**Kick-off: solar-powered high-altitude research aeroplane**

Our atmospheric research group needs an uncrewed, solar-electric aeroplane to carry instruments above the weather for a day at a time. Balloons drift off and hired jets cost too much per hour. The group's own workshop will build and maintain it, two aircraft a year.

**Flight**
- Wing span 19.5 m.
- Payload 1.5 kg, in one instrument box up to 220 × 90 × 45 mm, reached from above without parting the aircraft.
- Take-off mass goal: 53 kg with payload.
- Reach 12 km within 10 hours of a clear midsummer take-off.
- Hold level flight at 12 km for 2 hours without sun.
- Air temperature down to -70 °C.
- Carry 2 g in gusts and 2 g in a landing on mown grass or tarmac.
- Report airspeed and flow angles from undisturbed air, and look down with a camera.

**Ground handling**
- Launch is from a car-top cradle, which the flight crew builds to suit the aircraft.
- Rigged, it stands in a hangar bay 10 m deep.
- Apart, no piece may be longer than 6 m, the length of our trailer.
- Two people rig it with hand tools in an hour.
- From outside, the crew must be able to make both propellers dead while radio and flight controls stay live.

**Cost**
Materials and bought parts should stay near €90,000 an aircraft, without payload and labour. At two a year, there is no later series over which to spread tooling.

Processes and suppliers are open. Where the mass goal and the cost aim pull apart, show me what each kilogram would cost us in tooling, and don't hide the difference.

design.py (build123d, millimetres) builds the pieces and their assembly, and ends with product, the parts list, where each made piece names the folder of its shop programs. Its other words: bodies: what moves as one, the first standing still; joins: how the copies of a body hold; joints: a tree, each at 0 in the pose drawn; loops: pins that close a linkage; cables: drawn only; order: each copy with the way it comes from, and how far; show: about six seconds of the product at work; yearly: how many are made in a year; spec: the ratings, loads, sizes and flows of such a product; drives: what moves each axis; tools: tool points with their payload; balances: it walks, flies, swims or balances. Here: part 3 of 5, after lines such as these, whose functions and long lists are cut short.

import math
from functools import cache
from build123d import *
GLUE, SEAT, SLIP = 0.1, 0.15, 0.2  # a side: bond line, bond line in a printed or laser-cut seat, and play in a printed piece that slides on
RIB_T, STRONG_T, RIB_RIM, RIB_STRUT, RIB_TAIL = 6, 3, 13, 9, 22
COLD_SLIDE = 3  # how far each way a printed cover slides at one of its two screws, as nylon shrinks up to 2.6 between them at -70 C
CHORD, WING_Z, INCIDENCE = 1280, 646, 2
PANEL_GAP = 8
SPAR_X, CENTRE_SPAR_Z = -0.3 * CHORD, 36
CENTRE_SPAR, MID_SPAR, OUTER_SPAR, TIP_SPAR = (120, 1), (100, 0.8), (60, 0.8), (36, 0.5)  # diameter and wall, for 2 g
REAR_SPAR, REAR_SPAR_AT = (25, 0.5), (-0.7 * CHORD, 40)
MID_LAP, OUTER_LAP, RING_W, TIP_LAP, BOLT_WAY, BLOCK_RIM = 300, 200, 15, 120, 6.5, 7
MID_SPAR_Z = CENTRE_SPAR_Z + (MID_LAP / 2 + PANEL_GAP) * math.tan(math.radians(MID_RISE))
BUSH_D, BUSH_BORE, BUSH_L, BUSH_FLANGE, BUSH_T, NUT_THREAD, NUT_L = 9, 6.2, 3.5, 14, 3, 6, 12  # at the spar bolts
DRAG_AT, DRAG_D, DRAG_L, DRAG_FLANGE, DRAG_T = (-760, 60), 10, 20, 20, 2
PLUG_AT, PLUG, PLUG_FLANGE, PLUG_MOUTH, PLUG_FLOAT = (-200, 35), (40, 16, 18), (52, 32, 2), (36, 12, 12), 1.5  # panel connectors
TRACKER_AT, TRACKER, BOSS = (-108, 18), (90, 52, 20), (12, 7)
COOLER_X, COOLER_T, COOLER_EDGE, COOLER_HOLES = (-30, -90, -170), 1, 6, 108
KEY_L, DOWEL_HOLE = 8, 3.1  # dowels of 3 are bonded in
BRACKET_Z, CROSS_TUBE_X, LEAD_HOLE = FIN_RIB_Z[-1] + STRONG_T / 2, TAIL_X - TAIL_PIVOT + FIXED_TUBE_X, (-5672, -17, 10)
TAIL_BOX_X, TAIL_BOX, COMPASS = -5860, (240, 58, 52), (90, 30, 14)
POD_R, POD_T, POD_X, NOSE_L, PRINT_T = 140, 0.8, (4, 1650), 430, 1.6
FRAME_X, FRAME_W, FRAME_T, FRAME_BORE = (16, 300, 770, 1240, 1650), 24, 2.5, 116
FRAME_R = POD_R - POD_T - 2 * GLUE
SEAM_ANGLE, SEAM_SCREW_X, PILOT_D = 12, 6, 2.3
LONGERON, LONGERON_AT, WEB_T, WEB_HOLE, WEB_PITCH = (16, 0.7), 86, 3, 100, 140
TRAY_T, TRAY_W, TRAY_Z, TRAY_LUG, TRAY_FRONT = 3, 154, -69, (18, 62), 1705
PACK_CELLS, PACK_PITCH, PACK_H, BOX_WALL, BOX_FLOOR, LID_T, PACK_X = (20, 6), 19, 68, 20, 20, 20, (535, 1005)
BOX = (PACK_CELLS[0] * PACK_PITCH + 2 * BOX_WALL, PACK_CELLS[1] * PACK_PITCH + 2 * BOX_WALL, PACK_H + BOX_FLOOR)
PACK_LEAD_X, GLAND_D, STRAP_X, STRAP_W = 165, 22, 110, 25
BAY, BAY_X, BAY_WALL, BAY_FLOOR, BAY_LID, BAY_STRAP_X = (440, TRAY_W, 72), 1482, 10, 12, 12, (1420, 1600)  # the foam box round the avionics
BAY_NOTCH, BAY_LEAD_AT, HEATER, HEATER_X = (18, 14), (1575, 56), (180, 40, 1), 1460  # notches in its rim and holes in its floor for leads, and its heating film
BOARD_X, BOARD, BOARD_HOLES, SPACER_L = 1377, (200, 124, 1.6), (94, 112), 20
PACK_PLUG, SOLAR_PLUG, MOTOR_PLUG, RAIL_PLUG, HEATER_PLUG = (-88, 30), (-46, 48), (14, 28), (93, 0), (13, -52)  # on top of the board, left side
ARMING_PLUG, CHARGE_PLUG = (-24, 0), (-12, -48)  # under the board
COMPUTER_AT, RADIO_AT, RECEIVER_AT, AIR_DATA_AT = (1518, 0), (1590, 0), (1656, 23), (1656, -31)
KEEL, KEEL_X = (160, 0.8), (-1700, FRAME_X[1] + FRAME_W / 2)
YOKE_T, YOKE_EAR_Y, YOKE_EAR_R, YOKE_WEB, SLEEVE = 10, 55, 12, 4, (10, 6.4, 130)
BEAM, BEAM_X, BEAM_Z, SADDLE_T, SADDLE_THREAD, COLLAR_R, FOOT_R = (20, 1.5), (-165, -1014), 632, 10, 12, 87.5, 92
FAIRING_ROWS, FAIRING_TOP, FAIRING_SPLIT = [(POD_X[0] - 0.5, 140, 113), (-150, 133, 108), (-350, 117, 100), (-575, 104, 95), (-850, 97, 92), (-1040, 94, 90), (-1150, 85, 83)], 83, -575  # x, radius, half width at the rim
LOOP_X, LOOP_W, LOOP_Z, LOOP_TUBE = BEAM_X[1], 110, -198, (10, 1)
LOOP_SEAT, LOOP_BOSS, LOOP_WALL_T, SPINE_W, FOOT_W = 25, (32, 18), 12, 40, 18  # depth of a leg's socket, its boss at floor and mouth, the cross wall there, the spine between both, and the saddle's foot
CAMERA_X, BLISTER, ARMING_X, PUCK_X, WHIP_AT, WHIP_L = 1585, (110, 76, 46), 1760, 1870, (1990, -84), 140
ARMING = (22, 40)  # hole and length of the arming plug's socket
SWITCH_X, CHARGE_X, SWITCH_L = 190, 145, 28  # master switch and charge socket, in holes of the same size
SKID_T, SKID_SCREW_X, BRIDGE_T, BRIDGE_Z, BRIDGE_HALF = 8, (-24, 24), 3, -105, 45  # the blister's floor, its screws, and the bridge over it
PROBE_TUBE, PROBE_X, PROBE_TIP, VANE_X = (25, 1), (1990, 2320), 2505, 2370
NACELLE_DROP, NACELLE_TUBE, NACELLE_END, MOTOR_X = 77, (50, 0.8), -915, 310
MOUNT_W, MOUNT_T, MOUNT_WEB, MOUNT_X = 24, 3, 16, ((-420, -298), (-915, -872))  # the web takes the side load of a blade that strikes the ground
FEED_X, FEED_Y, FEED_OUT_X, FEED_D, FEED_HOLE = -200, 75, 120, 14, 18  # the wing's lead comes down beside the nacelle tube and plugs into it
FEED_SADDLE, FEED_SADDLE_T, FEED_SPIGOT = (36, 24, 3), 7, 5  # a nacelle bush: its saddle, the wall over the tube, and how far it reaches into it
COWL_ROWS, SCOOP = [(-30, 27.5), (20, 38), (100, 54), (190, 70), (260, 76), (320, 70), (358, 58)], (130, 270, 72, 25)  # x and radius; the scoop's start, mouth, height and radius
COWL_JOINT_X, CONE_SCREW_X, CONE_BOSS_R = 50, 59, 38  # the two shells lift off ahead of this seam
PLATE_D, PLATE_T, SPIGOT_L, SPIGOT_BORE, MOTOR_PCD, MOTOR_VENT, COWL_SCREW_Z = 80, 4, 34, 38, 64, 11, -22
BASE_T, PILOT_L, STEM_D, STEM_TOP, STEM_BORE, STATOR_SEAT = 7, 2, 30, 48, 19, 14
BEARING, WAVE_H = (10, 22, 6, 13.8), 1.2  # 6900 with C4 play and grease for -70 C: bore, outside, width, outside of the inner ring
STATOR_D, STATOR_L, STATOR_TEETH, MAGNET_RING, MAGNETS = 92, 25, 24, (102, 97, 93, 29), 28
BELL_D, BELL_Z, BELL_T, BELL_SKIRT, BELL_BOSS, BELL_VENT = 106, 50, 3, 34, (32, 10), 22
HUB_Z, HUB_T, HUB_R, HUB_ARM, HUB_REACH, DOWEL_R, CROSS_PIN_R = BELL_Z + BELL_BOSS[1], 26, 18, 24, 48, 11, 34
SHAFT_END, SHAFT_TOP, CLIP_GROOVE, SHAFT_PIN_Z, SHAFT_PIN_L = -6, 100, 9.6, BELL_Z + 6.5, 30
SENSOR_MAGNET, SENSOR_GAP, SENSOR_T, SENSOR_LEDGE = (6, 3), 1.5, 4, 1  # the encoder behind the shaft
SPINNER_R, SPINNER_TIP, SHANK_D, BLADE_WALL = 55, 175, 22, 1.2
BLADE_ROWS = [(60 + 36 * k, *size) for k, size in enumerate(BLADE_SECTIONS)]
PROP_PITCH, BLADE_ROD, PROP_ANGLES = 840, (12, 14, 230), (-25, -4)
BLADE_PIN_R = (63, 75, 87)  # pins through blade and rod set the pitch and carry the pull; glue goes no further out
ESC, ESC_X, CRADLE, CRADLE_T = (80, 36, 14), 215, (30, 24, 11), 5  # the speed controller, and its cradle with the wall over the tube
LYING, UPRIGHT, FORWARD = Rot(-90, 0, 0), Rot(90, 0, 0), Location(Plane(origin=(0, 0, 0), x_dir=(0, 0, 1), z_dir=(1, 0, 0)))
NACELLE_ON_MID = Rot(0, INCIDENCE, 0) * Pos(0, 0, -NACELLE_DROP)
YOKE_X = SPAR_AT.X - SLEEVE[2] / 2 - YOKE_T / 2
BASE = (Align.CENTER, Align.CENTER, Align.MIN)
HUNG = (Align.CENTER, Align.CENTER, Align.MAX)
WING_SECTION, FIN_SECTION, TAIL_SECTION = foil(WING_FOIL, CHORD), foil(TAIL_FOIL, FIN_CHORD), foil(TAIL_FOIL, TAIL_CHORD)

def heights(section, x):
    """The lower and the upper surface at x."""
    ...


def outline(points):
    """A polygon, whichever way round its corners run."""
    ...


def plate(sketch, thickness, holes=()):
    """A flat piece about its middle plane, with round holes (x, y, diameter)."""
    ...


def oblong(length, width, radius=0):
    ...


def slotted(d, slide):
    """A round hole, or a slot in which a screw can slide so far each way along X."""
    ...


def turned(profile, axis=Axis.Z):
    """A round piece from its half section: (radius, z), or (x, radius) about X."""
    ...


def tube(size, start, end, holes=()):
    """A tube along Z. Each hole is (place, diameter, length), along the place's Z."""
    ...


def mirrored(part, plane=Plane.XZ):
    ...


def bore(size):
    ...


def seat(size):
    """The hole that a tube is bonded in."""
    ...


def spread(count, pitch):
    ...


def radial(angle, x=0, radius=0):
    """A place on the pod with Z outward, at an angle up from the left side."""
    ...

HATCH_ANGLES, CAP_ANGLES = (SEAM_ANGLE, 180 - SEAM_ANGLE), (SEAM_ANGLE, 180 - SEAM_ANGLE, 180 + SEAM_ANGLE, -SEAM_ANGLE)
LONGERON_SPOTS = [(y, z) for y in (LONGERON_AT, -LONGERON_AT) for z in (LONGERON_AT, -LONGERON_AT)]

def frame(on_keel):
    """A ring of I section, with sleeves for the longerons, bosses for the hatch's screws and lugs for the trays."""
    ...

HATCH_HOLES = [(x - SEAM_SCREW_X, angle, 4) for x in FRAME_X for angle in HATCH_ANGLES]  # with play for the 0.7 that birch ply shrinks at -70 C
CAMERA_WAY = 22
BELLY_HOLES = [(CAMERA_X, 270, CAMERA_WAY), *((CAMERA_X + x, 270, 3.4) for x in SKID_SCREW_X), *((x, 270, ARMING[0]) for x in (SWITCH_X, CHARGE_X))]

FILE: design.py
SEAM_GAP = 0.1  # degrees


def pod_shell(start, holes):
    with BuildPart() as shell:
        revolve(Rot(start + SEAM_GAP, 0, 0) * outline([(POD_X[0], POD_R - POD_T), (POD_X[1], POD_R - POD_T), (POD_X[1], POD_R), (POD_X[0], POD_R)]), Axis.X, 180 - 2 * SEAM_GAP)
        for x, angle, d in holes:
            with Locations(radial(angle, x, POD_R)):
                Cylinder(d / 2, 20, mode=Mode.SUBTRACT)
    return shell.part


def make_hatch():
    return pod_shell(0, HATCH_HOLES)


def make_belly():
    return pod_shell(180, BELLY_HOLES)


CAP_R = FRAME_R + SLIP + PRINT_T
CAP_START = POD_X[1] + FRAME_W / 2 + 2


def cap_radius(x):
    return CAP_R * math.sqrt(1 - ((x - CAP_START) / (POD_X[1] + NOSE_L - CAP_START)) ** 2)


WHIP_PLACE = Pos(WHIP_AT[0], 0, WHIP_AT[1]) * Rot(0, 135, 0)
PUCK_PLACE = Pos(PUCK_X, 0, -cap_radius(PUCK_X) - 3) * Rot(0, 170, 0)
ARMING_PLACE = radial(0, ARMING_X, cap_radius(ARMING_X) + 3)  # on the left side, well ahead of the propellers


def make_nose_cap():
    length = POD_X[1] + NOSE_L - CAP_START
    with BuildPart() as cap:
        with BuildSketch(Plane.XZ):
            with Locations((CAP_START, 0)):
                Ellipse(length, CAP_R)
                Ellipse(length - 2 * PRINT_T, CAP_R - PRINT_T, mode=Mode.SUBTRACT)
                Rectangle(2 * length, 2 * CAP_R, align=(Align.MIN, Align.MIN), mode=Mode.INTERSECT)
            add(outline([(POD_X[1] + 0.2, CAP_R - PRINT_T), (CAP_START, CAP_R - PRINT_T), (CAP_START, CAP_R), (POD_X[1] + 0.2, CAP_R)]))
            add(outline([(PROBE_X[0] - 2, 0), (PROBE_X[0] - 2, PROBE_TUBE[0] / 2 + 2), (CAP_START + length - 3.5, PROBE_TUBE[0] / 2 + 2), (CAP_START + length - 3.5, 0)]))  # the probe's socket
            add(outline([(PROBE_X[0], 0), (PROBE_X[0], seat(PROBE_TUBE) / 2), (PROBE_TIP, seat(PROBE_TUBE) / 2), (PROBE_TIP, 0)]), mode=Mode.SUBTRACT)
            add(outline([(CAP_START, 0), (CAP_START, 8), (PROBE_TIP, 8), (PROBE_TIP, 0)]), mode=Mode.SUBTRACT)
        revolve(axis=Axis.X)
        with BuildSketch(*(Plane.XZ.rotated((angle, 0, 0)) for angle in range(45, 360, 90))):  # gussets from the socket to the shell
            with Locations((CAP_START, 0)):
                Ellipse(length - PRINT_T, CAP_R - PRINT_T / 2)
            with Locations((PROBE_X[0], PROBE_TUBE[0] / 2 + 1)):
                Rectangle(length, CAP_R, align=(Align.MIN, Align.MIN), mode=Mode.INTERSECT)
        extrude(amount=PRINT_T / 2, both=True)
        for place, d, seat_d in ((WHIP_PLACE, 18, 8), (PUCK_PLACE, 40, 12), (ARMING_PLACE, 40, ARMING[0] - 2 * SEAT)):
            with Locations(place):
                Cylinder(d / 2, 22 if d < 20 else 7, align=HUNG)
                Cylinder(seat_d / 2 + SEAT, 60, mode=Mode.SUBTRACT)
        with Locations(*(radial(angle, FRAME_X[-1] + SEAM_SCREW_X, POD_R) for angle in CAP_ANGLES)):
            Cylinder(1.7, 20, mode=Mode.SUBTRACT)
    return cap.part


CAMERA_Z, SKID_SEAT = SKID_T - POD_R - BLISTER[2], -POD_R - 3  # the blister's floor, and the seat of its screws


def make_blister():
    """Streamlines the camera, and is the front skid: the lens looks down from inside its thick floor, and two posts carry the load up."""
    with BuildPart() as blister:
        for wall in (0, 1.5 * PRINT_T):
            for z, length, width in ((12, 0.5, 0.5), (-0.6 * BLISTER[2], 0.43, 0.45), (-BLISTER[2], 0.3, 0.36)):
                with BuildSketch(Plane.XY.offset(z - POD_R)):
                    Ellipse(length * BLISTER[0] - wall, width * BLISTER[1] - wall)
            room = loft(mode=Mode.PRIVATE if wall else Mode.ADD)
        add(split(room, Plane.XY.offset(CAMERA_Z), mode=Mode.PRIVATE), mode=Mode.SUBTRACT)
        with Locations(*((x, 0, 2 - POD_R) for x in SKID_SCREW_X)):
            Cylinder(5.5, BLISTER[2], align=HUNG)
            Cylinder(1.7, BLISTER[2], align=HUNG, mode=Mode.SUBTRACT)
        with Locations(*((x, 0, SKID_SEAT) for x in SKID_SCREW_X)):
            Cylinder(3.5, BLISTER[2], align=HUNG, mode=Mode.SUBTRACT)
        Cylinder(POD_R, 2 * BLISTER[0], rotation=(0, 90, 0), mode=Mode.SUBTRACT)
        Cylinder(8 + SEAT, 4 * POD_R, mode=Mode.SUBTRACT)
    return blister.part


def make_skid_bridge():
    """Lies on the belly over the blister, and leads the landing load into the lower longerons"""
    radius, spots = POD_R - POD_T - GLUE, [(y, z) for y, z in LONGERON_SPOTS if z < 0]
    half = [(BRIDGE_HALF, BRIDGE_Z), (LONGERON_AT, -LONGERON_AT), (POD_R, -LONGERON_AT), (POD_R, -POD_R)]
    with BuildPart() as bridge:
        with BuildSketch(Plane.YZ):
            with Locations((0, -POD_R)):
                Rectangle(BRIDGE_HALF, 2 * (POD_R - radius + FRAME_T) + 2)
            with Locations(*spots):
                Circle(LONGERON[0] / 2 + FRAME_T)
            add(outline([*half, *((-y, z) for y, z in half[::-1])]), mode=Mode.INTERSECT)
        extrude(amount=SKID_SCREW_X[1], both=True)
        with BuildSketch(*(Plane.YZ.offset(x) for x in SKID_SCREW_X)):
            add(outline([*half, *((-y, z) for y, z in half[::-1])]))
        extrude(amount=BRIDGE_T / 2, both=True)
        with Locations(*((x, 0, -POD_R) for x in SKID_SCREW_X)):
            Cylinder(5.5, 14, align=BASE)
            Cylinder(PILOT_D / 2, 20, mode=Mode.SUBTRACT)
        with Locations((0, 0, -POD_R)):
            Cylinder(CAMERA_WAY / 2, 20, mode=Mode.SUBTRACT)
        Cylinder(radius, 2 * BLISTER[0], rotation=(0, 90, 0), mode=Mode.INTERSECT)
        with Locations(*((0, y, z) for y, z in spots)):
            Cylinder(seat(LONGERON) / 2, 2 * BLISTER[0], rotation=(0, 90, 0), mode=Mode.SUBTRACT)
    return bridge.part


def trough(less):
    """The fairing under the wing as one solid, less a wall."""
    with BuildPart() as body:
        for x, radius, rim in FAIRING_ROWS:
            radius, rim = radius - less, rim - less
            with BuildSketch(Plane.YZ.offset(x)):
                with BuildLine():
                    ThreePointArc((radius, 0), (0, -radius), (-radius, 0))
                    TangentArc((radius, 0), (rim, FAIRING_TOP), tangent=(0, 1))
                    TangentArc((-radius, 0), (-rim, FAIRING_TOP), tangent=(0, 1))
                    Polyline((rim, FAIRING_TOP), (rim, FAIRING_TOP + 5), (-rim, FAIRING_TOP + 5), (-rim, FAIRING_TOP))
                make_face()
        loft()
    return body.part


def fairing(front, rear, walls, screws, sockets=()):
    """A length of the fairing, with cross walls that seat on the keel and wells for the screws that hold it, each given as x and slide."""
    outside, room = trough(0), trough(PRINT_T)
    with BuildPart() as inside:
        for x in walls:
            with Locations((x, 0, POD_R if x < BEAM_X[0] else -25)):  # low where the leads pass
                Box(FRAME_T, 4 * POD_R, 4 * POD_R, align=HUNG)
        for x, slide in screws:
            extrude(Pos(x, 0, -FOOT_R) * slotted(13, slide), amount=POD_R, dir=(0, 0, -1))
        for x in sockets:
            with Locations((x, 0, 0)):
                Box(LOOP_WALL_T, 4 * POD_R, POD_R, align=HUNG)
        if sockets:
            with Locations((LOOP_X, 0, 0)):  # a spine, which bears on the keel and clasps the saddle's foot against the drag and the side load of landing
                Box(LOOP_W + LOOP_BOSS[0], SPINE_W, POD_R, align=HUNG)
            with BuildSketch(Plane.YZ.offset(LOOP_X)):
                Circle(COLLAR_R + SLIP)
                Rectangle(FOOT_W + 2 * SLIP, FOOT_R, align=(Align.CENTER, Align.MAX))
            extrude(amount=SADDLE_T / 2 + SLIP, both=True, mode=Mode.SUBTRACT)
    with BuildPart() as shell:
        add(outside)
        add(room.cut(inside.part), mode=Mode.SUBTRACT)
        for x in sockets:
            with Locations((x, 0, LOOP_END)):
                Cone(LOOP_BOSS[1] / 2, LOOP_BOSS[0] / 2, LOOP_SEAT, align=HUNG)
        with Locations(((front + rear) / 2, 0, FAIRING_TOP - 0.5)):
            Box(front - rear - 2 * GLUE, 4 * POD_R, 4 * POD_R, align=HUNG, mode=Mode.INTERSECT)
        with BuildSketch(Plane.YZ):
            with Locations((0, POD_R)):
                SlotCenterToCenter(2 * POD_R, seat(KEEL), rotation=90)
        extrude(amount=2 * FAIRING_ROWS[-1][0], mode=Mode.SUBTRACT)
        for x, slide in screws:
            extrude(Pos(x, 0, -FOOT_R) * slotted(13, slide), amount=2, dir=(0, 0, -1))
            extrude(Pos(x, 0, 3 - FOOT_R) * slotted(4.5, slide), amount=6, dir=(0, 0, -1), mode=Mode.SUBTRACT)
            extrude(Pos(x, 0, -FOOT_R - 2) * slotted(10, slide), amount=POD_R, dir=(0, 0, -1), mode=Mode.SUBTRACT)
        for x in sockets:
            with Locations((x, 0, LOOP_END)):
                Cylinder(seat(LOOP_TUBE) / 2, POD_R, align=HUNG, mode=Mode.SUBTRACT)
    return shell.part


LOOP_END = -KEEL[0] / 2 - 2


def make_front_fairing():
    return fairing(FAIRING_ROWS[0][0], FAIRING_SPLIT, [FAIRING_ROWS[0][0] - 12, (BEAM_X[0] + YOKE_X) / 2, FAIRING_SPLIT + 4], [(BEAM_X[0], 0), (YOKE_X, COLD_SLIDE)])


def make_rear_fairing():
    legs = [LOOP_X + x for x in spread(2, LOOP_W)]
    return fairing(FAIRING_SPLIT, FAIRING_ROWS[-1][0], [FAIRING_SPLIT - 4, *legs, FAIRING_ROWS[-1][0] + 4], [(BEAM_X[1], 0)], legs)


LOOP_BEND = 40


def make_belly_loop():
    with BuildPart() as loop:
        with BuildLine(Plane.XZ) as path:
            FilletPolyline((LOOP_W / 2, LOOP_END), (LOOP_W / 2, LOOP_Z + LOOP_TUBE[0] / 2), (-LOOP_W / 2, LOOP_Z + LOOP_TUBE[0] / 2), (-LOOP_W / 2, LOOP_END), radius=LOOP_BEND)
        with BuildSketch(Plane(origin=(LOOP_W / 2, 0, LOOP_END))):
            Circle(LOOP_TUBE[0] / 2)
            Circle(bore(LOOP_TUBE) / 2, mode=Mode.SUBTRACT)
        sweep(path=path.wire())
    return loop.part


# ---------------------------------------------------------------- trays, batteries and avionics

TRAY_TOP = TRAY_Z + TRAY_T
BATTERY_SCREW_X = [FRAME_X[1] + TRAY_LUG[0], FRAME_X[2] - TRAY_LUG[0], FRAME_X[3] - TRAY_LUG[0]]
AVIONICS_SCREW_X = [FRAME_X[3] + TRAY_LUG[0], FRAME_X[4] - TRAY_LUG[0]]
BOARD_SPOTS = [(x, y) for x in spread(3, BOARD_HOLES[0]) for y in spread(2, BOARD_HOLES[1])]
DECK, BAY_RIM = TRAY_TOP + BAY_FLOOR, TRAY_TOP + BAY[2]
BAY_SIDE_X = BOARD_X + SOLAR_PLUG[0] + 4.5
BAY_NOTCHES = [(BAY_SIDE_X - BAY_X, side * (BAY[1] - BAY_WALL) / 2, 90) for side in (1, -1)] + [(end * (BAY[0] - BAY_WALL) / 2, 0, 0) for end in (1, -1)]  # middle, and the way through
BAY_WAYS = [(BOARD_X + ARMING_PLUG[0], ARMING_PLUG[1], 22), (BOARD_X + CHARGE_PLUG[0], CHARGE_PLUG[1], 14), *((BAY_LEAD_AT[0], side * BAY_LEAD_AT[1], 12) for side in (1, -1))]
BAY_HOLES = [(x - BAY_X, y, d) for x, y, d in (*BAY_WAYS, *((BOARD_X + x, y, 7) for x, y in BOARD_SPOTS), *((AVIONICS_SCREW_X[1], y, 8) for y in spread(2, 2 * TRAY_LUG[1])))]


def tray(rear, front, screws, holes):
    return plate(Pos((rear + front) / 2, 0) * oblong(front - rear, TRAY_W, 3), TRAY_T, [*((x, y, 3.2) for x in screws for y in spread(2, 2 * TRAY_LUG[1])), *holes])


def make_battery_tray():
    return tray(KEEL_X[1] + 0.5, FRAME_X[3] - 0.5, BATTERY_SCREW_X, [(x + step, 0, 90) for x in PACK_X for step in (-150, -50, 50, 150)])


def make_avionics_tray():
    return tray(FRAME_X[3] + 0.5, TRAY_FRONT, AVIONICS_SCREW_X, [(COMPUTER_AT[0], 0, 80), *BAY_WAYS, *((BOARD_X + x, y, 3.2) for x, y in BOARD_SPOTS)])


def box_room(less=0):
    return oblong(BOX[0] - 2 * BOX_WALL - less, BOX[1] - 2 * BOX_WALL - less, 9.3)


def make_battery_box():
    with BuildPart() as box:
        Box(*BOX, align=BASE)
        extrude(Plane.XY.offset(BOX_FLOOR) * box_room(), amount=PACK_H, mode=Mode.SUBTRACT)
    return box.part

def make_battery_lid():
    return plate(oblong(*BOX[:2]), LID_T, [(PACK_LEAD_X, 0, GLAND_D + 2 * SLIP)])


def make_battery_pack():
    """120 cells of size 18650 between two holders, with the leads' gland on top, which fills the hole in the lid."""
    with BuildPart() as pack:
        for z in (0, PACK_H - 5):
            extrude(Plane.XY.offset(z) * box_room(0.4), amount=5)
        with Locations((0, 0, 1)), GridLocations(PACK_PITCH, PACK_PITCH, *PACK_CELLS):
            Cylinder(9.1, PACK_H - 2, align=BASE)
        with Locations((PACK_LEAD_X, 0, PACK_H)):
            Cylinder(GLAND_D / 2, LID_T + 4, align=BASE)
    return pack.part


def bay_room():
    return oblong(BAY[0] - 2 * BAY_WALL, BAY[1] - 2 * BAY_WALL, 9.3)


def make_avionics_box():
    with BuildPart() as box:
        Box(*BAY, align=BASE)
        extrude(Plane.XY.offset(BAY_FLOOR) * bay_room(), amount=BAY[2], mode=Mode.SUBTRACT)
        for x, y, turn in BAY_NOTCHES:
            with Locations(Pos(x, y, BAY[2]) * Rot(0, 0, turn)):
                Box(2 * BAY_WALL, *BAY_NOTCH, align=HUNG, mode=Mode.SUBTRACT)
        for x, y, d in BAY_HOLES:
            with Locations((x, y, 0)):
                Cylinder(d / 2, BAY_FLOOR, align=BASE, mode=Mode.SUBTRACT)
    return box.part


def make_avionics_lid():
    """It slides on from the front, and its slots take the leads of the packs."""
    with BuildSketch() as shape:
        Rectangle(*BAY[:2])
        with Locations(*((-BAY[0] / 2, side * PACK_PLUG[1]) for side in (1, -1))):
            SlotCenterToCenter(2 * (BOARD_X + PACK_PLUG[0] - BAY_X + BAY[0] / 2), BAY_LID, mode=Mode.SUBTRACT)
    return plate(shape.sketch, BAY_LID)


def make_avionics_heater():
    with BuildPart() as film:
        Box(*HEATER, align=BASE)
        with Locations((12 - HEATER[0] / 2, 0, 0)):
            Box(20, 10, 4, align=BASE)  # the thermostat
    return film.part


def strap(height):
    with BuildPart() as webbing:
        with BuildSketch(Plane.YZ):
            Rectangle(TRAY_W, TRAY_T + height, align=(Align.CENTER, Align.MIN))
            offset(amount=0.8)
            Rectangle(TRAY_W, TRAY_T + height, align=(Align.CENTER, Align.MIN), mode=Mode.SUBTRACT)
        extrude(amount=STRAP_W / 2, both=True)
    return webbing.part


def make_strap():
    return strap(BOX[2] + LID_T)


def make_avionics_strap():
    return strap(BAY[2] + BAY_LID)


def make_power_board():
    with BuildPart() as board:
        extrude(oblong(*BOARD[:2]), amount=BOARD[2])
        with Locations(*BOARD_SPOTS):
            Hole(1.6)
    return board.part


def make_board_spacer():
    with BuildPart() as spacer:
        Cylinder(0.59 * 5.5, SPACER_L, align=BASE)
        chamfer(spacer.edges().filter_by(GeomType.CIRCLE), 0.44)
        with BuildSketch():
            RegularPolygon(5.5 / 2, 6, major_radius=False, rotation=30)
            Circle(1.5, mode=Mode.SUBTRACT)
        extrude(amount=SPACER_L, mode=Mode.INTERSECT)
    return spacer.part


def unit(size, sockets=()):
    """A bought box of electronics standing on z = 0, with sockets (x, y) on its lid."""
    with BuildPart() as box:
        extrude(oblong(*size[:2], 3), amount=size[2])
        for x, y in sockets:
            with Locations((x, y, size[2])):
                Box(7, 11, 5, align=BASE)
                with Locations((0, 0, 1)):
                    Box(5, 9, 5, align=BASE, mode=Mode.SUBTRACT)
    return box.part


COMPUTER, RADIO, RECEIVER, AIR_DATA, CAMERA = (70, 124, 24), (60, 90, 16), (60, 60, 18), (60, 44, 16), (28, 28, 30)
COMPUTER_SOCKETS, TRACKER_SOCKETS = [(x, y) for x in (-26, 26) for y in spread(5, 22)], [(x, 0) for x in spread(4, 20)]
RADIO_SOCKETS, RECEIVER_SOCKETS, AIR_DATA_SOCKETS = [(-20, 0), (20, 22), (20, -22)], [(-22, 0)], [(-22, 0), (0, 12)]


def make_flight_computer():
    return unit(COMPUTER, COMPUTER_SOCKETS)


def make_radio():
    return unit(RADIO, RADIO_SOCKETS)


def make_satellite_receiver():
    return unit(RECEIVER, RECEIVER_SOCKETS)


def make_air_data_unit():
    return unit(AIR_DATA, AIR_DATA_SOCKETS)


def make_compass():
    return unit(COMPASS, [(0, 0)])


def make_tracker():
    return unit(TRACKER, TRACKER_SOCKETS)


def make_tracker_plate():
    """Carries a tracker in the end rib, and gives its heat to the air that flows through the gap between two panels."""
    lower, upper = ([(x - TRACKER_AT[0], heights(WING_SECTION, x)[k] + inward - TRACKER_AT[1]) for x in COOLER_X] for k, inward in enumerate((COOLER_EDGE, -COOLER_EDGE)))
    with BuildSketch() as shape:
        add(outline(lower + upper[::-1]))
        fillet(shape.vertices(), COOLER_EDGE)
    return plate(shape.sketch, COOLER_T, [(x, 0, 3.3) for x in spread(2, COOLER_HOLES)])


def make_screw_boss():
    return tube((BOSS[0], (BOSS[0] - PILOT_D) / 2), 0, BOSS[1])


def make_speed_controller():
    with BuildPart() as controller:
        add(unit(ESC))
        with Locations((0, 0, ESC[2])), GridLocations(1, 5, 1, 6):
            Box(ESC[0] - 16, 2.5, 6, mode=Mode.SUBTRACT)
    return controller.part


def connector_half():
    """Its flange lies on the outer face of a rib, which takes the push of mating."""
    with BuildPart() as half:
        extrude(oblong(*PLUG[:2], 3), amount=-PLUG[2])
        extrude(oblong(*PLUG_FLANGE[:2], 3), amount=PLUG_FLANGE[2])
    return half.part


def make_panel_connector():
    """The socket: it is on the inboard side of each joint, where the bus is live."""
    with BuildPart() as socket_:
        add(connector_half())
        extrude(Plane.XY.offset(-PLUG_MOUTH[2]) * oblong(*PLUG_MOUTH[:2], 2), amount=PLUG[2], mode=Mode.SUBTRACT)
    return socket_.part


def make_panel_plug():
    """It finds the socket as the panels slide together; its contacts float."""
    with BuildPart() as plug:
        add(connector_half())
        extrude(oblong(*(size - 2 * PLUG_FLOAT for size in PLUG_MOUTH[:2]), 2), amount=PANEL_GAP + PLUG_MOUTH[2] - 2)
        chamfer(plug.edges().group_by(Axis.Z)[-1], 1)
    return plug.part


def make_camera():
    with BuildPart() as camera:
        add(unit(CAMERA))
        Cylinder(8, 5, align=HUNG)
    return camera.part


def make_arming_plug():
    return turned([(0, -16), (8, -16), (10, -13), (10, -2), (14, -2), (14, 0), (ARMING[0] / 2 - SEAT, 0), (ARMING[0] / 2 - SEAT, ARMING[1]), (0, ARMING[1])])


def flush_socket():
    return turned([(0, -2), (12, -2), (13, -1), (13, 0), (ARMING[0] / 2 - SEAT, 0), (ARMING[0] / 2 - SEAT, SWITCH_L), (0, SWITCH_L)])


def make_master_switch():
    """With its key drawn out."""
    with BuildPart() as switch:
        add(flush_socket())
        Box(8, 2, 20, mode=Mode.SUBTRACT)
    return switch.part


def make_charge_socket():
    with BuildPart() as socket_:
        add(flush_socket())
        Cylinder(8, 20, mode=Mode.SUBTRACT)
    return socket_.part


def make_whip_aerial():
    return turned([(0, -20), (4, -20), (4, 0), (7, 0), (5, 25), (2.5, WHIP_L), (0, WHIP_L)])


def make_puck_aerial():
    return turned([(0, -12), (6, -12), (6, 0), (19, 0), (19, 6), (13, 14), (0, 16)])


def make_probe_tube():
    return tube(PROBE_TUBE, *PROBE_X)


def make_air_data_probe():
    """Pitot-static head with two pairs of vanes."""
    spigot, body = bore(PROBE_TUBE) / 2 - GLUE, PROBE_TUBE[0] / 2 + 1
    with BuildPart() as probe:
        add(turned([(PROBE_X[1] - 30, 0), (PROBE_X[1] - 30, spigot), (PROBE_X[1], spigot), (PROBE_X[1], body), (VANE_X + 65, body), (VANE_X + 95, 5), (PROBE_TIP - 4, 5), (PROBE_TIP, 2), (PROBE_TIP, 0)], Axis.X))
        for turn in (0, 90):
            with Locations(Pos(VANE_X + 18, 0, 0) * Rot(turn, 0, 0)):
                Cylinder(2, 100)
            for side in (1, -1):
                vane = outline([(VANE_X + 26, side * 32), (VANE_X + 26, side * 40), (VANE_X - 24, side * 54), (VANE_X - 24, side * 18)])
                add(Rot(turn + 90, 0, 0) * plate(vane, 1.2))
    return probe.part


# ---------------------------------------------------------------- nacelles


def nacelle_mount(spar, at, reach):
    """Joins a wing spar to the nacelle tube that crosses under it. Its origin is that of the wing section."""
    sleeve = NACELLE_ON_MID * FORWARD
    axis_z = (sleeve * Pos(0, 0, at[0])).position.Z
    with BuildPart() as mount:
        with Locations((at[0], 0, at[1])):
            Cylinder(spar[0] / 2 + MOUNT_T, MOUNT_W, rotation=(90, 0, 0))
            Box(0.7 * spar[0] + 8, MOUNT_WEB, at[1] - axis_z, align=HUNG)
        with Locations(sleeve * Pos(0, 0, reach[0])):
            Cylinder(NACELLE_TUBE[0] / 2 + MOUNT_T, reach[1] - reach[0], align=BASE)
        with Locations(sleeve):
            Cylinder(seat(NACELLE_TUBE) / 2, 2 * CHORD, mode=Mode.SUBTRACT)
        with Locations((at[0], 0, at[1])):
            Cylinder(seat(spar) / 2, 2 * MOUNT_W, rotation=(90, 0, 0), mode=Mode.SUBTRACT)
    return mount.part


def make_front_mount():
    return nacelle_mount(MID_SPAR, (SPAR_X, MID_SPAR_Z), MOUNT_X[0])


def make_rear_mount():
    return nacelle_mount(REAR_SPAR, REAR_SPAR_AT, MOUNT_X[1])


def make_nacelle_tube():
    radius = NACELLE_TUBE[0] / 2
    holes = [*((Pos(0, radius, x) * UPRIGHT, FEED_HOLE, 10) for x in (FEED_X, FEED_OUT_X)), (Pos(0, 0, MOTOR_X + COWL_SCREW_Z) * Rot(0, 90, 0), 4.2, 4 * radius)]
    return tube(NACELLE_TUBE, NACELLE_END, MOTOR_X - PLATE_T, holes)


def make_nacelle_bush():
    """A solid saddle on the tube, with a spigot in its hole. The socket's flange bears on its flat top, and a pull on the plug goes into its bond."""
    radius = NACELLE_TUBE[0] / 2
    with BuildPart() as bush:
        extrude(oblong(*FEED_SADDLE), amount=radius + FEED_SADDLE_T)
        Cylinder(radius + SEAT, 2 * FEED_SADDLE[0], rotation=(0, 90, 0), mode=Mode.SUBTRACT)
        with Locations((0, 0, radius - FEED_SPIGOT)):
            Cylinder(FEED_HOLE / 2 - SEAT, FEED_SPIGOT + 1, align=BASE)
        Cylinder(FEED_D / 2, 4 * radius, mode=Mode.SUBTRACT)
        chamfer(bush.faces().sort_by(Axis.Z)[-1].edges(), 0.5)
    return bush.part


def spun(rows, less):
    with BuildPart() as body:
        with BuildSketch(Plane.XY):
            with BuildLine():
                Spline(*((x, r - less) for x, r in rows))
                Polyline((rows[0][0], rows[0][1] - less), (rows[0][0], 0), (rows[-1][0], 0), (rows[-1][0], rows[-1][1] - less))
            make_face()
        revolve(axis=Axis.X)
    return body.part


def scoop(less):
    with BuildPart() as duct:
        for x, z, radius in ((SCOOP[0], SCOOP[2] - 34, 0.6 * SCOOP[3]), ((SCOOP[0] + 2 * SCOOP[1]) / 3, SCOOP[2] - 4, SCOOP[3]), (SCOOP[1], SCOOP[2], SCOOP[3])):
            with BuildSketch(Plane.YZ.offset(x)):
                with Locations((0, z)):
                    Circle(radius - less)
        loft()
    return duct.part


def make_cowl_cone():
    """The cowl's tail, bonded on the nacelle tube. Its two lugs take the shells' rear screws."""
    radius, rear = NACELLE_TUBE[0] / 2, COWL_ROWS[0][0] - 1
    with BuildPart() as kept:
        with Locations((rear, 0, 0)):
            Cylinder(radius + 2, 21, rotation=(0, 90, 0), align=BASE)
        with Locations((COWL_JOINT_X, 0, 0)):
            Box(30, 4, 4 * radius)
    with BuildPart() as cone:
        add(spun(COWL_ROWS, 0))
        add(spun(COWL_ROWS, PRINT_T).cut(kept.part), mode=Mode.SUBTRACT)
        with Locations((COWL_JOINT_X, 0, 0)):
            Box(MOTOR_X, MOTOR_X, MOTOR_X, align=(Align.MAX, Align.CENTER, Align.CENTER), mode=Mode.INTERSECT)
        with Locations((CONE_SCREW_X - 4, 0, 0)):
            Box(22, 9, 2 * CONE_BOSS_R)
            Cylinder(radius + 2, 22, rotation=(0, 90, 0))
        Cylinder(seat(NACELLE_TUBE) / 2, 4 * MOTOR_X, rotation=(0, 90, 0), mode=Mode.SUBTRACT)
        with Locations((CONE_SCREW_X, 0, 0)):
            Cylinder(PILOT_D / 2, 4 * radius, mode=Mode.SUBTRACT)
    return cone.part


def cowl_shell(side):
    """The upper shell (1) has the scoop, and air leaves by slots in the lower one. Each stands on two posts, with a screw in each."""
    radius = NACELLE_TUBE[0] / 2
    seats = [(MOTOR_X + COWL_SCREW_Z, 0, radius + 3, 10, 4.5, COLD_SLIDE), (CONE_SCREW_X, CONE_BOSS_R, CONE_BOSS_R + 2, 7, 3.4, 0)]  # x, foot, the head's seat, well, hole and slide
    outward = lambda x, z: Pos(x, 0, side * z) * Rot(90 - side * 90, 0, 0)
    with BuildPart() as posts:
        for x, foot, _, well, _, slide in seats:
            extrude(outward(x, foot) * slotted(well + 2 * PRINT_T, slide), amount=MOTOR_X, dir=(0, 0, side))
    with BuildPart() as shell:
        add(spun(COWL_ROWS, 0))
        if side > 0:
            add(scoop(0))
            add(scoop(PRINT_T), mode=Mode.SUBTRACT)
        add(spun(COWL_ROWS, PRINT_T).cut(posts.part), mode=Mode.SUBTRACT)
        with Locations(outward(COWL_JOINT_X + 2 * SLIP, SLIP)):
            Box(MOTOR_X, MOTOR_X, MOTOR_X, align=(Align.MIN, Align.CENTER, Align.MIN), mode=Mode.INTERSECT)
        Cylinder(radius + GLUE / 2, 4 * MOTOR_X, rotation=(0, 90, 0), mode=Mode.SUBTRACT)
        for x, _, head, well, hole, slide in seats:
            extrude(outward(x, head) * slotted(well, slide), amount=MOTOR_X, dir=(0, 0, side), mode=Mode.SUBTRACT)
            extrude(outward(x, head - 5) * slotted(hole, slide), amount=10, dir=(0, 0, side), mode=Mode.SUBTRACT)
        if side < 0:
            with BuildSketch(Plane.XY.offset(-radius - 6)):
                with Locations((CONE_SCREW_X + 50, 0)), GridLocations(1, 15, 1, 3):
                    SlotOverall(60, 8)
            extrude(amount=-60, mode=Mode.SUBTRACT)
    return shell.part


def make_upper_cowl():
    return cowl_shell(1)


def make_lower_cowl():
    return cowl_shell(-1)


def make_controller_cradle():
    with BuildPart() as cradle:
        with Locations((0, 0, NACELLE_TUBE[0] / 2 + CRADLE_T)):
            Box(*CRADLE, align=HUNG)
        Cylinder(seat(NACELLE_TUBE) / 2, 60, rotation=(0, 90, 0), mode=Mode.SUBTRACT)
    return cradle.part


# ---------------------------------------------------------------- motors


def ring_of(count, radius, start=0):
    return [(radius * math.cos(math.radians(start + 360 * k / count)), radius * math.sin(math.radians(start + 360 * k / count))) for k in range(count)]


def drilled(profile, holes):
    """A turned piece with holes along its axis: (spots, diameter, z from, z to)."""
    with BuildPart() as piece:
        add(turned(profile))
        for spots, d, z0, z1 in holes:
            with Locations(*((x, y, z0) for x, y in spots)):
                Cylinder(d / 2, z1 - z0, align=BASE, mode=Mode.SUBTRACT)
    return piece.part


MOTOR_SCREWS, MOTOR_VENTS, BELL_VENTS, DOWELS = ring_of(4, MOTOR_PCD / 2, 45), ring_of(4, MOTOR_PCD / 2), ring_of(6, 34), ring_of(2, DOWEL_R, 90)
SPIGOT_R, SEAT_R, SHAFT_R = bore(NACELLE_TUBE) / 2 - GLUE, BEARING[1] / 2, BEARING[0] / 2
TIGHT_SEAT_R = SEAT_R - 0.004  # K6 for the rear bearing, which takes the thrust; the front one slides
REAR_SEAT, FRONT_SEAT = BEARING[2] - PILOT_L, STEM_TOP - BEARING[2] - WAVE_H
RING_Z = STATOR_SEAT + STATOR_L / 2 - MAGNET_RING[3] / 2
SENSOR_Z = SHAFT_END - SENSOR_MAGNET[1] - SENSOR_GAP - SENSOR_T
PLATE_BORE = [(SPIGOT_BORE / 2, -0.5), (SPIGOT_BORE / 2, SENSOR_Z), (SPIGOT_BORE / 2 - SENSOR_LEDGE, SENSOR_Z), (SPIGOT_BORE / 2 - SENSOR_LEDGE, -SPIGOT_L)]
PLATE_PROFILE = [(SPIGOT_BORE / 2 + 0.5, 0), (PLATE_D / 2, 0), (PLATE_D / 2, -PLATE_T), (SPIGOT_R, -PLATE_T), (SPIGOT_R, 1 - SPIGOT_L), (SPIGOT_R - 1, -SPIGOT_L), *PLATE_BORE[::-1]]
BASE_PROFILE = [
    (SEAT_R + 0.4, STEM_TOP), (STEM_D / 2 - 0.55, STEM_TOP), (STEM_D / 2 - 0.05, STEM_TOP - 0.5), (STEM_D / 2 - 0.05, STATOR_SEAT), (STEM_D / 2 + 2, STATOR_SEAT), (STEM_D / 2 + 2, BASE_T), (PLATE_D / 2, BASE_T),
    (PLATE_D / 2, 0), (SPIGOT_BORE / 2 - 0.03, 0), (SPIGOT_BORE / 2 - 0.03, 0.5 - PILOT_L), (SPIGOT_BORE / 2 - 0.53, -PILOT_L),
    (SEAT_R + 0.4, -PILOT_L), (TIGHT_SEAT_R, 0.4 - PILOT_L), (TIGHT_SEAT_R, REAR_SEAT), (STEM_BORE / 2, REAR_SEAT), (STEM_BORE / 2, FRONT_SEAT), (SEAT_R, FRONT_SEAT), (SEAT_R, STEM_TOP - 0.4),
]
BELL_PROFILE = [
    (SHAFT_R, HUB_Z), (BELL_BOSS[0] / 2, HUB_Z), (BELL_BOSS[0] / 2, BELL_Z + BELL_T), (BELL_D / 2 - 1, BELL_Z + BELL_T), (BELL_D / 2, BELL_Z + BELL_T - 1), (BELL_D / 2, BELL_SKIRT),
    (MAGNET_RING[0] / 2 + 0.55, BELL_SKIRT), (MAGNET_RING[0] / 2 + 0.05, BELL_SKIRT + 0.5), (MAGNET_RING[0] / 2 + 0.05, RING_Z + MAGNET_RING[3]), (MAGNET_RING[0] / 2 - 1, RING_Z + MAGNET_RING[3]), (MAGNET_RING[0] / 2 - 1, BELL_Z), (SHAFT_R, BELL_Z),
]
JOURNAL_R, THREAD_Z, SPINNER_THREAD_L = SHAFT_R + 0.002, HUB_Z + HUB_T - 3, 12  # k5 for the bearings
SHAFT_PROFILE = [
    (0, SHAFT_TOP), (3.2, SHAFT_TOP), (4, SHAFT_TOP - 0.8), (4, THREAD_Z), (SHAFT_R - 0.52, THREAD_Z), (SHAFT_R - 0.02, THREAD_Z - 0.5), (SHAFT_R - 0.02, BELL_Z), (BEARING[3] / 2 - 0.15, BELL_Z), (BEARING[3] / 2 - 0.15, STEM_TOP),
    (JOURNAL_R, STEM_TOP), (JOURNAL_R, -PILOT_L), (CLIP_GROOVE / 2, -PILOT_L), (CLIP_GROOVE / 2, -PILOT_L - 1.1), (JOURNAL_R, -PILOT_L - 1.1), (JOURNAL_R, SHAFT_END + 0.5), (JOURNAL_R - 0.5, SHAFT_END), (0, SHAFT_END),
]
DOWEL_Z, DOWEL_L, CROSS_PIN_L = BELL_Z + 2, 16, 24


def make_motor_plate():
    with BuildPart() as piece:
        add(drilled(PLATE_PROFILE, [(MOTOR_SCREWS, 4.5, -PLATE_T, 0), (MOTOR_VENTS, MOTOR_VENT, -PLATE_T, 0)]))
        with Locations(Pos(0, 0, COWL_SCREW_Z) * Rot(0, -90, 0)):
            Cylinder(2, PLATE_D, mode=Mode.SUBTRACT)
    return piece.part


def make_motor_base():
    return drilled(BASE_PROFILE, [(MOTOR_SCREWS, 4, 0, BASE_T), (MOTOR_VENTS, MOTOR_VENT, 0, BASE_T)])


def pinned(part):
    """The cross pin ties bell and shaft, so that holding the propeller holds the shaft while the nut is turned."""
    with BuildPart() as piece:
        add(part)
        with Locations((0, 0, SHAFT_PIN_Z)):
            Cylinder(DOWEL_HOLE / 2, BELL_D, rotation=(0, 90, 0), mode=Mode.SUBTRACT)
    return piece.part


def make_bell():
    return pinned(drilled(BELL_PROFILE, [(BELL_VENTS, BELL_VENT, BELL_Z, BELL_Z + BELL_T), (DOWELS, DOWEL_HOLE, BELL_Z, HUB_Z)]))


def make_motor_shaft():
    return pinned(drilled(SHAFT_PROFILE, [([(0, 0)], 4, SHAFT_TOP - SPINNER_THREAD_L, SHAFT_TOP)]))


def make_sensor_magnet():
    """Magnetised across its diameter."""
    with BuildPart() as magnet:
        Cylinder(SENSOR_MAGNET[0] / 2, SENSOR_MAGNET[1], align=BASE)
        chamfer(magnet.edges().filter_by(GeomType.CIRCLE), 0.15)
    return magnet.part


def make_rotor_encoder():
    """Tells the speed controller the propeller's angle, so that it can hold the blades level for landing."""
    return turned([(0, 0), (SPIGOT_BORE / 2 - GLUE, 0), (SPIGOT_BORE / 2 - GLUE, SENSOR_T), (0, SENSOR_T)])


def make_stator():
    with BuildPart() as stator:
        with BuildSketch():
            Circle(STATOR_D / 2)
            Circle(STATOR_D / 2 - 2, mode=Mode.SUBTRACT)
            with PolarLocations(STATOR_D / 2, STATOR_TEETH, 180 / STATOR_TEETH):
                Rectangle(6, 2, mode=Mode.SUBTRACT)
            with PolarLocations(STATOR_D / 2 - 11, STATOR_TEETH):
                Rectangle(20, 4)
            Circle(STATOR_D / 2 - 18)
            Circle(STEM_D / 2, mode=Mode.SUBTRACT)
        extrude(amount=STATOR_L)
        with Locations((0, 0, STATOR_L / 2)), PolarLocations(STATOR_D / 2 - 9.5, STATOR_TEETH):
            Box(13, 7.4, STATOR_L + 7)  # the coils
    return stator.part


def make_magnet_ring():
    with BuildPart() as ring:
        with BuildSketch():
            Circle(MAGNET_RING[0] / 2)
            Circle(MAGNET_RING[2] / 2, mode=Mode.SUBTRACT)
            with PolarLocations(MAGNET_RING[1] / 2 - 2, MAGNETS):
                Rectangle(4, 2, mode=Mode.SUBTRACT)
        extrude(amount=MAGNET_RING[3])
    return ring.part


def make_inner_ring():
    return tube((BEARING[3], (BEARING[3] - BEARING[0]) / 2), 0, BEARING[2])


def make_outer_ring():
    return tube((BEARING[1], (BEARING[1] - BEARING[3]) / 2 - 0.05), 0, BEARING[2])


def make_wave_washer():
    rise = (WAVE_H - 0.3) / 2
    edge = lambda radius: Edge.make_spline([(x, y, rise + rise * math.cos(math.radians(30 * k))) for k, (x, y) in enumerate(ring_of(36, radius))], periodic=True)
    with BuildPart() as washer:
        extrude(Face.make_surface_from_curves(edge(8.9), edge(10.8)), amount=0.3, dir=(0, 0, 1))
    return washer.part


def make_circlip():
    with BuildPart() as clip:
        with BuildSketch():
            with Locations((0, 0.4)):
                Circle(CLIP_GROOVE / 2 + 1.4)
            with Locations((0, -6.2)):
                Rectangle(8.4, 3.6)
            Circle(CLIP_GROOVE / 2 + 3.3, mode=Mode.INTERSECT)
            Circle(CLIP_GROOVE / 2, mode=Mode.SUBTRACT)
            Rectangle(2.4, 10, align=(Align.CENTER, Align.MAX), mode=Mode.SUBTRACT)
            with Locations((2.7, -6), (-2.7, -6)):
                Circle(0.75, mode=Mode.SUBTRACT)
        extrude(amount=1)
    return clip.part


# ---------------------------------------------------------------- propellers

BLADE_Z = HUB_Z + HUB_T / 2


def hub_outline():
    with BuildSketch() as shape:
        RectangleRounded(2 * HUB_REACH, HUB_ARM, 2)
        Circle(HUB_R)
        fillet([v for v in shape.vertices() if abs(v.X) < HUB_R and abs(abs(v.Y) - HUB_ARM / 2) < 0.001], 10)
    return shape.sketch


def make_hub():
    with BuildPart() as hub:
        add(plate(hub_outline(), HUB_T, [(0, 0, BEARING[0]), *((x, y, DOWEL_HOLE) for x, y in (*DOWELS, *ring_of(2, CROSS_PIN_R)))]))
        for side in (1, -1):
            with Locations(Pos(side * BLADE_ROD[1], 0, 0) * Rot(0, side * 90, 0)):
                Cylinder((BLADE_ROD[0] + GLUE) / 2, HUB_REACH, align=BASE, mode=Mode.SUBTRACT)
    return hub.part


def blade_section(radius, chord, thickness, wall=0):
    """A cambered section at the angle of the blade's pitch, round near the root; with a wall, the room inside it."""
    full, angle = min(max((chord / thickness - 1) / 3, 0), 1), math.degrees(math.atan2(PROP_PITCH, 2 * math.pi * radius))
    points = []
    for turn in (math.radians(a) for a in spread(17, 20.5)):
        u = 0.12 * full + (0.88 - 0.08 * full) * math.cos(turn) if wall else math.cos(turn)
        half = thickness / 2 * math.sqrt(1 - u * u) * (1 + 0.5 * full * u) / (1 + 0.1 * full) - wall
        across = math.copysign(half * abs(math.sin(turn)) ** (0.3 if wall else 0), turn) + 0.03 * full * chord * (0.68 - u * u)
        points.append(Vector(radius, chord / 2 * (u - 0.3 * full), across).rotate(Axis.X, angle))
    return Wire([Edge.make_spline(points, parameters=list(range(17))), Edge.make_line(points[-1], points[0])])


@cache
def make_right_blade():
    """Hollow, round a sleeve for its carbon rod. The powder leaves through the sleeve and a hole near the tip."""
    with BuildPart() as room:
        add(Solid.make_loft([blade_section(*row, BLADE_WALL) for row in BLADE_ROWS[1:-3]]))
        Cylinder(BLADE_ROD[0] / 2 + BLADE_WALL, BLADE_ROD[2], rotation=(0, 90, 0), align=BASE, mode=Mode.SUBTRACT)
    with BuildPart() as blade:
        add(Solid.make_loft([blade_section(*row) for row in BLADE_ROWS]))
        with Locations((HUB_REACH + GLUE, 0, 0)):
            Cylinder(SHANK_D / 2, BLADE_ROWS[0][0] - HUB_REACH - GLUE, rotation=(0, 90, 0), align=BASE)
        add(room.part, mode=Mode.SUBTRACT)
        Cylinder(seat(BLADE_ROD) / 2, BLADE_ROD[2] + 1, rotation=(0, 90, 0), align=BASE, mode=Mode.SUBTRACT)
        with Locations((BLADE_ROWS[-4][0] - 12, 0, 1)):
            Cylinder(2.5, 20, align=HUNG, mode=Mode.SUBTRACT)
        with Locations(*((radius, 0, 0) for radius in BLADE_PIN_R)):
            Cylinder(DOWEL_HOLE / 2, 2 * CROSS_PIN_L, rotation=(90, 0, 0), mode=Mode.SUBTRACT)
    return blade.part


def make_left_blade():
    return mirrored(make_right_blade())


def make_blade_rod():
    with BuildPart() as rod:
        with Locations((BLADE_ROD[1], 0, 0)):
            Cylinder(BLADE_ROD[0] / 2, BLADE_ROD[2] - BLADE_ROD[1], rotation=(0, 90, 0), align=BASE)
        with Locations((CROSS_PIN_R, 0, 0)):
            Cylinder(DOWEL_HOLE / 2, 2 * BLADE_ROD[0], mode=Mode.SUBTRACT)
        with Locations(*((radius, 0, 0) for radius in BLADE_PIN_R)):
            Cylinder(DOWEL_HOLE / 2, 2 * BLADE_ROD[0], rotation=(90, 0, 0), mode=Mode.SUBTRACT)
    return rod.part


def make_spinner():
    """It centres on the bell's rim, and one screw down its well holds it to the shaft."""
    start, lip = BELL_Z + BELL_T + 1, BELL_D / 2 + SLIP
    with BuildPart() as spinner:
        with BuildSketch(Plane.XZ):
            with Locations((0, start)):
                Ellipse(SPINNER_R, SPINNER_TIP - start)
                Ellipse(lip + 0.6, SPINNER_TIP - start - 2, mode=Mode.SUBTRACT)
                Rectangle(2 * SPINNER_R, 2 * SPINNER_TIP, align=(Align.MIN, Align.MIN), mode=Mode.INTERSECT)
            add(outline([(lip, BELL_Z), (SPINNER_R, BELL_Z), (SPINNER_R, start), (lip, start)]))
            add(outline([(0, SHAFT_TOP), (6, SHAFT_TOP), (6, SPINNER_TIP - 1.5), (0, SPINNER_TIP - 1.5)]))
            add(outline([(0, SHAFT_TOP), (2.25, SHAFT_TOP), (2.25, SHAFT_TOP + 2), (4.6, SHAFT_TOP + 2), (4.6, SPINNER_TIP + 1), (0, SPINNER_TIP + 1)]), mode=Mode.SUBTRACT)
        revolve()
        with BuildSketch(Plane.YZ):
            with Locations((0, BLADE_Z / 2)):
                SlotCenterToCenter(BLADE_Z, SHANK_D + 1, rotation=90)
        extrude(amount=2 * SPINNER_R, both=True, mode=Mode.SUBTRACT)
    return spinner.part


# ---------------------------------------------------------------- standard fasteners

CAP_HEADS = {3: (5.5, 2.5), 4: (7, 3), 5: (8.5, 4), 6: (10, 5)}  # ISO 4762: head and key
BUTTON_HEADS = {3: (5.7, 1.65, 2), 4: (7.6, 2.2, 2.5)}  # ISO 7380: head, height and key
LOCK_NUTS = {8: (13, 6.8, 9.2)}  # ISO 7040: flats, hexagon's height and whole height


def screw(d, length, head, key):
    with BuildPart() as piece:
        add(turned([(0, -length), (0.4 * d, -length), (d / 2, 0.1 * d - length), (d / 2, 0), *head, (0, head[-1][1])]))
        with BuildSketch(Plane.XY.offset(head[-1][1])):
            RegularPolygon(key / 2, 6, major_radius=False)
        extrude(amount=-0.55 * head[-1][1], mode=Mode.SUBTRACT)
    return piece.part


def cap_screw(d, length):
    head, key = CAP_HEADS[d]
    return screw(d, length, [(head / 2, 0), (head / 2, 0.9 * d), (0.45 * head, d)], key)


def button_screw(d, length):
    head, high, key = BUTTON_HEADS[d]
    return screw(d, length, [(head / 2, 0), (head / 2, 0.15 * high), (0.42 * head, 0.6 * high), (0.65 * key, high)], key)


def make_tapping_screw():
    with BuildPart() as piece:
        add(turned([(0, -9.5), (0.3, -9.5), (1.45, -7.2), (1.45, 0), (2.75, 0), (2.75, 1.4), (1.8, 2.4), (0, 2.4)]))
        with Locations((0, 0, 2.4)):
            Box(3, 0.7, 2.6, mode=Mode.SUBTRACT)
            Box(0.7, 3, 2.6, mode=Mode.SUBTRACT)
    return piece.part


def lock_nut(d):
    flats, hexagon, high = LOCK_NUTS[d]
    with BuildPart() as nut:
        with BuildSketch():
            RegularPolygon(flats / 2, 6, major_radius=False)
        extrude(amount=hexagon)
        Cylinder(0.46 * flats, high, align=BASE)
        Cylinder(d / 2, 3 * high, mode=Mode.SUBTRACT)
    return nut.part


def dowel(length):
    return turned([(0, 0), (1.2, 0), (1.5, 0.3), (1.5, length - 0.3), (1.2, length), (0, length)])


def lead_bush(hole, length):
    return turned([(hole / 2 - 2, 1.5), (hole / 2 + 1, 1.5), (hole / 2 + 1, 0), (hole / 2 + SEAT, 0), (hole / 2 + SEAT, 0.5 - length), (hole / 2 - 0.5, -length), (hole / 2 - 2, -length)])


def make_motor_grommet():
    return lead_bush(MOTOR_VENT, PLATE_T + BASE_T)


def make_fin_grommet():
    return lead_bush(LEAD_HOLE[2], 6)


def make_prop_washer():
    return tube((16, 3.8), 0, 1.6)


def make_inner_joint_bolt():
    return cap_screw(6, CENTRE_SPAR[0])


def make_outer_joint_bolt():
    return cap_screw(6, MID_SPAR[0])


def make_yoke_bolt():
    return cap_screw(6, SLEEVE[2] + YOKE_T)


def make_saddle_screw():
    return cap_screw(5, 30)


def make_motor_screw():
    return cap_screw(4, 10)


def make_servo_screw():
    return cap_screw(3, 6)


def make_cover_screw():
    return button_screw(4, 10)


def make_board_screw():
    return button_screw(3, 6)


def make_prop_nut():
    return lock_nut(8)


def make_drive_dowel():
    return dowel(DOWEL_L)


def make_key_pin():
    return dowel(KEY_L)


def make_cross_pin():
    return dowel(CROSS_PIN_L)


def make_shaft_pin():
    return dowel(SHAFT_PIN_L)


# ---------------------------------------------------------------- where each copy goes, what holds it, and in what order

PLACES, BODIES, JOINS, GROUPS, JOINTS, LOOPS, DRIVES = {}, {"frame": []}, [], [], [], [], []
FORE, PORT, UP, HERE, OVER = Vector(1, 0, 0), Vector(0, 1, 0), Vector(0, 0, 1), Location(), Rot(180, 0, 0)
SIDES = {1: "left", -1: "right"}


def across(vector, side=-1):
    return Vector(vector.X, side * vector.Y, vector.Z)


def sided(place, side, flip="y"):
    """A place on the left side, or its mirror image for a piece that is symmetric along its own flip axis."""
    if side > 0:
        return place
    plane = Plane(place)
    return Location(Plane(origin=across(plane.origin), x_dir=across(plane.x_dir) * (-1 if flip == "x" else 1), z_dir=across(plane.z_dir) * (-1 if flip == "z" else 1)))


def listed(vector):
    return [round(v, 5) for v in vector]


def bond(copies, others, kind="glue"):
    JOINS.extend([a, b, kind] for a in copies for b in others)


def bond_each(copies, others, kind="glue"):
    JOINS.extend([a, b, kind] for a, b in zip(copies, others))


class Stage:
    """A sub-assembly that is built aside. Places and directions are given in its frame, for the left side."""

    def __init__(self, frame, side=1, body="frame", steps=None):
        self.frame, self.side, self.body, self.steps = frame, side, body, [] if steps is None else steps

    def at(self, place=HERE, body=None):
        return Stage(self.frame * place, self.side, body or self.body, self.steps)

    def aside(self, body=None):
        return Stage(self.frame, self.side, body or self.body)

    def point(self, *xyz):
        return across((self.frame * Pos(*xyz)).position, self.side)

    def way(self, vector):
        return self.point(*vector) - self.point(0, 0, 0)

    def add(self, piece, places, flip="z"):
        piece = piece.format(SIDES[self.side]).capitalize()
        known = PLACES.setdefault(piece, [])
        names = [f"{piece}-{len(known) + k + 1}" for k in range(len(places))]
        known += [sided(self.frame * place, self.side, flip) for place in places]
        BODIES.setdefault(self.body, []).extend(names)
        return names

    def step(self, names, way=None, travel=20):
        self.steps.append({"put": list(names), **({"from": listed(self.way(way)), "travel": round(travel)} if way else {})})
        return names

    def put(self, piece, places, way=None, travel=20, on=(), flip="z", join="glue"):
        names = self.step(self.add(piece, places, flip), way, travel)
        bond(names, on, join)
        return names

    def screws(self, piece, place, spots, travel):
        return self.at(place).put(piece, [Pos(*spot) for spot in spots], UP, travel, flip="y")

    def done(self, name):
        GROUPS.append({"group": name.format(SIDES[self.side]), "steps": self.steps})
        return ["@" + GROUPS[-1]["group"]]


def stations(ys):
    return [Pos(0, y, 0) * UPRIGHT for y in ys]


def along_spar(z, ys):
    return [Pos(SPAR_X, y, z) * LYING for y in ys]


def fit_rings(stage, piece, spar, lap, end, z):
    """The two rings in the end of a spar. Returns the inner one, and its middle."""
    place = Pos(SPAR_X, end - lap + RING_W / 2, z)
    ring = stage.put(piece, [place * UPRIGHT], PORT, lap + 10, spar, "x")
    stage.put(piece, [Pos(SPAR_X, end - RING_W / 2, z) * LYING], PORT, 20, spar, "x")
    return ring, place


def fit_bushes(stage, ring, place, socket):
    stage.put("Joint bush", [place * Pos(0, 0, -socket[0] / 2)], -UP, 10, ring, "y")
    stage.put("Joint nut", [place * Pos(0, 0, socket[0] / 2) * OVER], UP, NUT_L + 5, ring, "y")


def fit_connector(stage, rib, face, way, piece="Panel connector"):
    """face: the station of the rib's side that the flange lies on, which looks outboard (1) or inboard (-1)."""
    stage.put(piece, [Pos(PLUG_AT[0], face + way * GLUE, PLUG_AT[1]) * (LYING if way > 0 else UPRIGHT)], PORT * way, PLUG[2] + 5, rib, "y")


def fit_tracker(stage, rib, face, way, name):
    """face and way: as for the connector."""
    middle = Pos(TRACKER_AT[0], face, TRACKER_AT[1])
    module, stage, spots = stage.aside(), stage.at(middle * (UPRIGHT if way > 0 else LYING)), [(x, 0) for x in spread(2, COOLER_HOLES)]
    stage.put("Screw boss", [Pos(*spot, STRONG_T) for spot in spots], UP, 10, rib, "y")
    cooler = module.put("Tracker plate", [middle * Pos(0, way * COOLER_T / 2, 0) * UPRIGHT])
    Stage(stage.frame, stage.side, steps=module.steps).put("Tracker", [Pos(0, 0, GLUE)], UP, 10, cooler, "y")
    stage.step(module.done("{} " + name + " tracker"), -UP, TRACKER[2] + 10)
    stage.screws("Tapping screw", Pos(0, 0, -COOLER_T) * OVER, spots, 12)


def fit_root(stage, rib, name):
    stage.put("Drag pin", [Pos(DRAG_AT[0], 0, DRAG_AT[1]) * UPRIGHT], -PORT, 10, rib, "y")
    fit_connector(stage, rib, 0, -1, "Panel plug")
    fit_tracker(stage, rib, 0, -1, name + " root")


def fit_end(stage, rib, end, name):
    fit_connector(stage, rib, end, 1)
    fit_tracker(stage, rib, end, 1, name + " end")
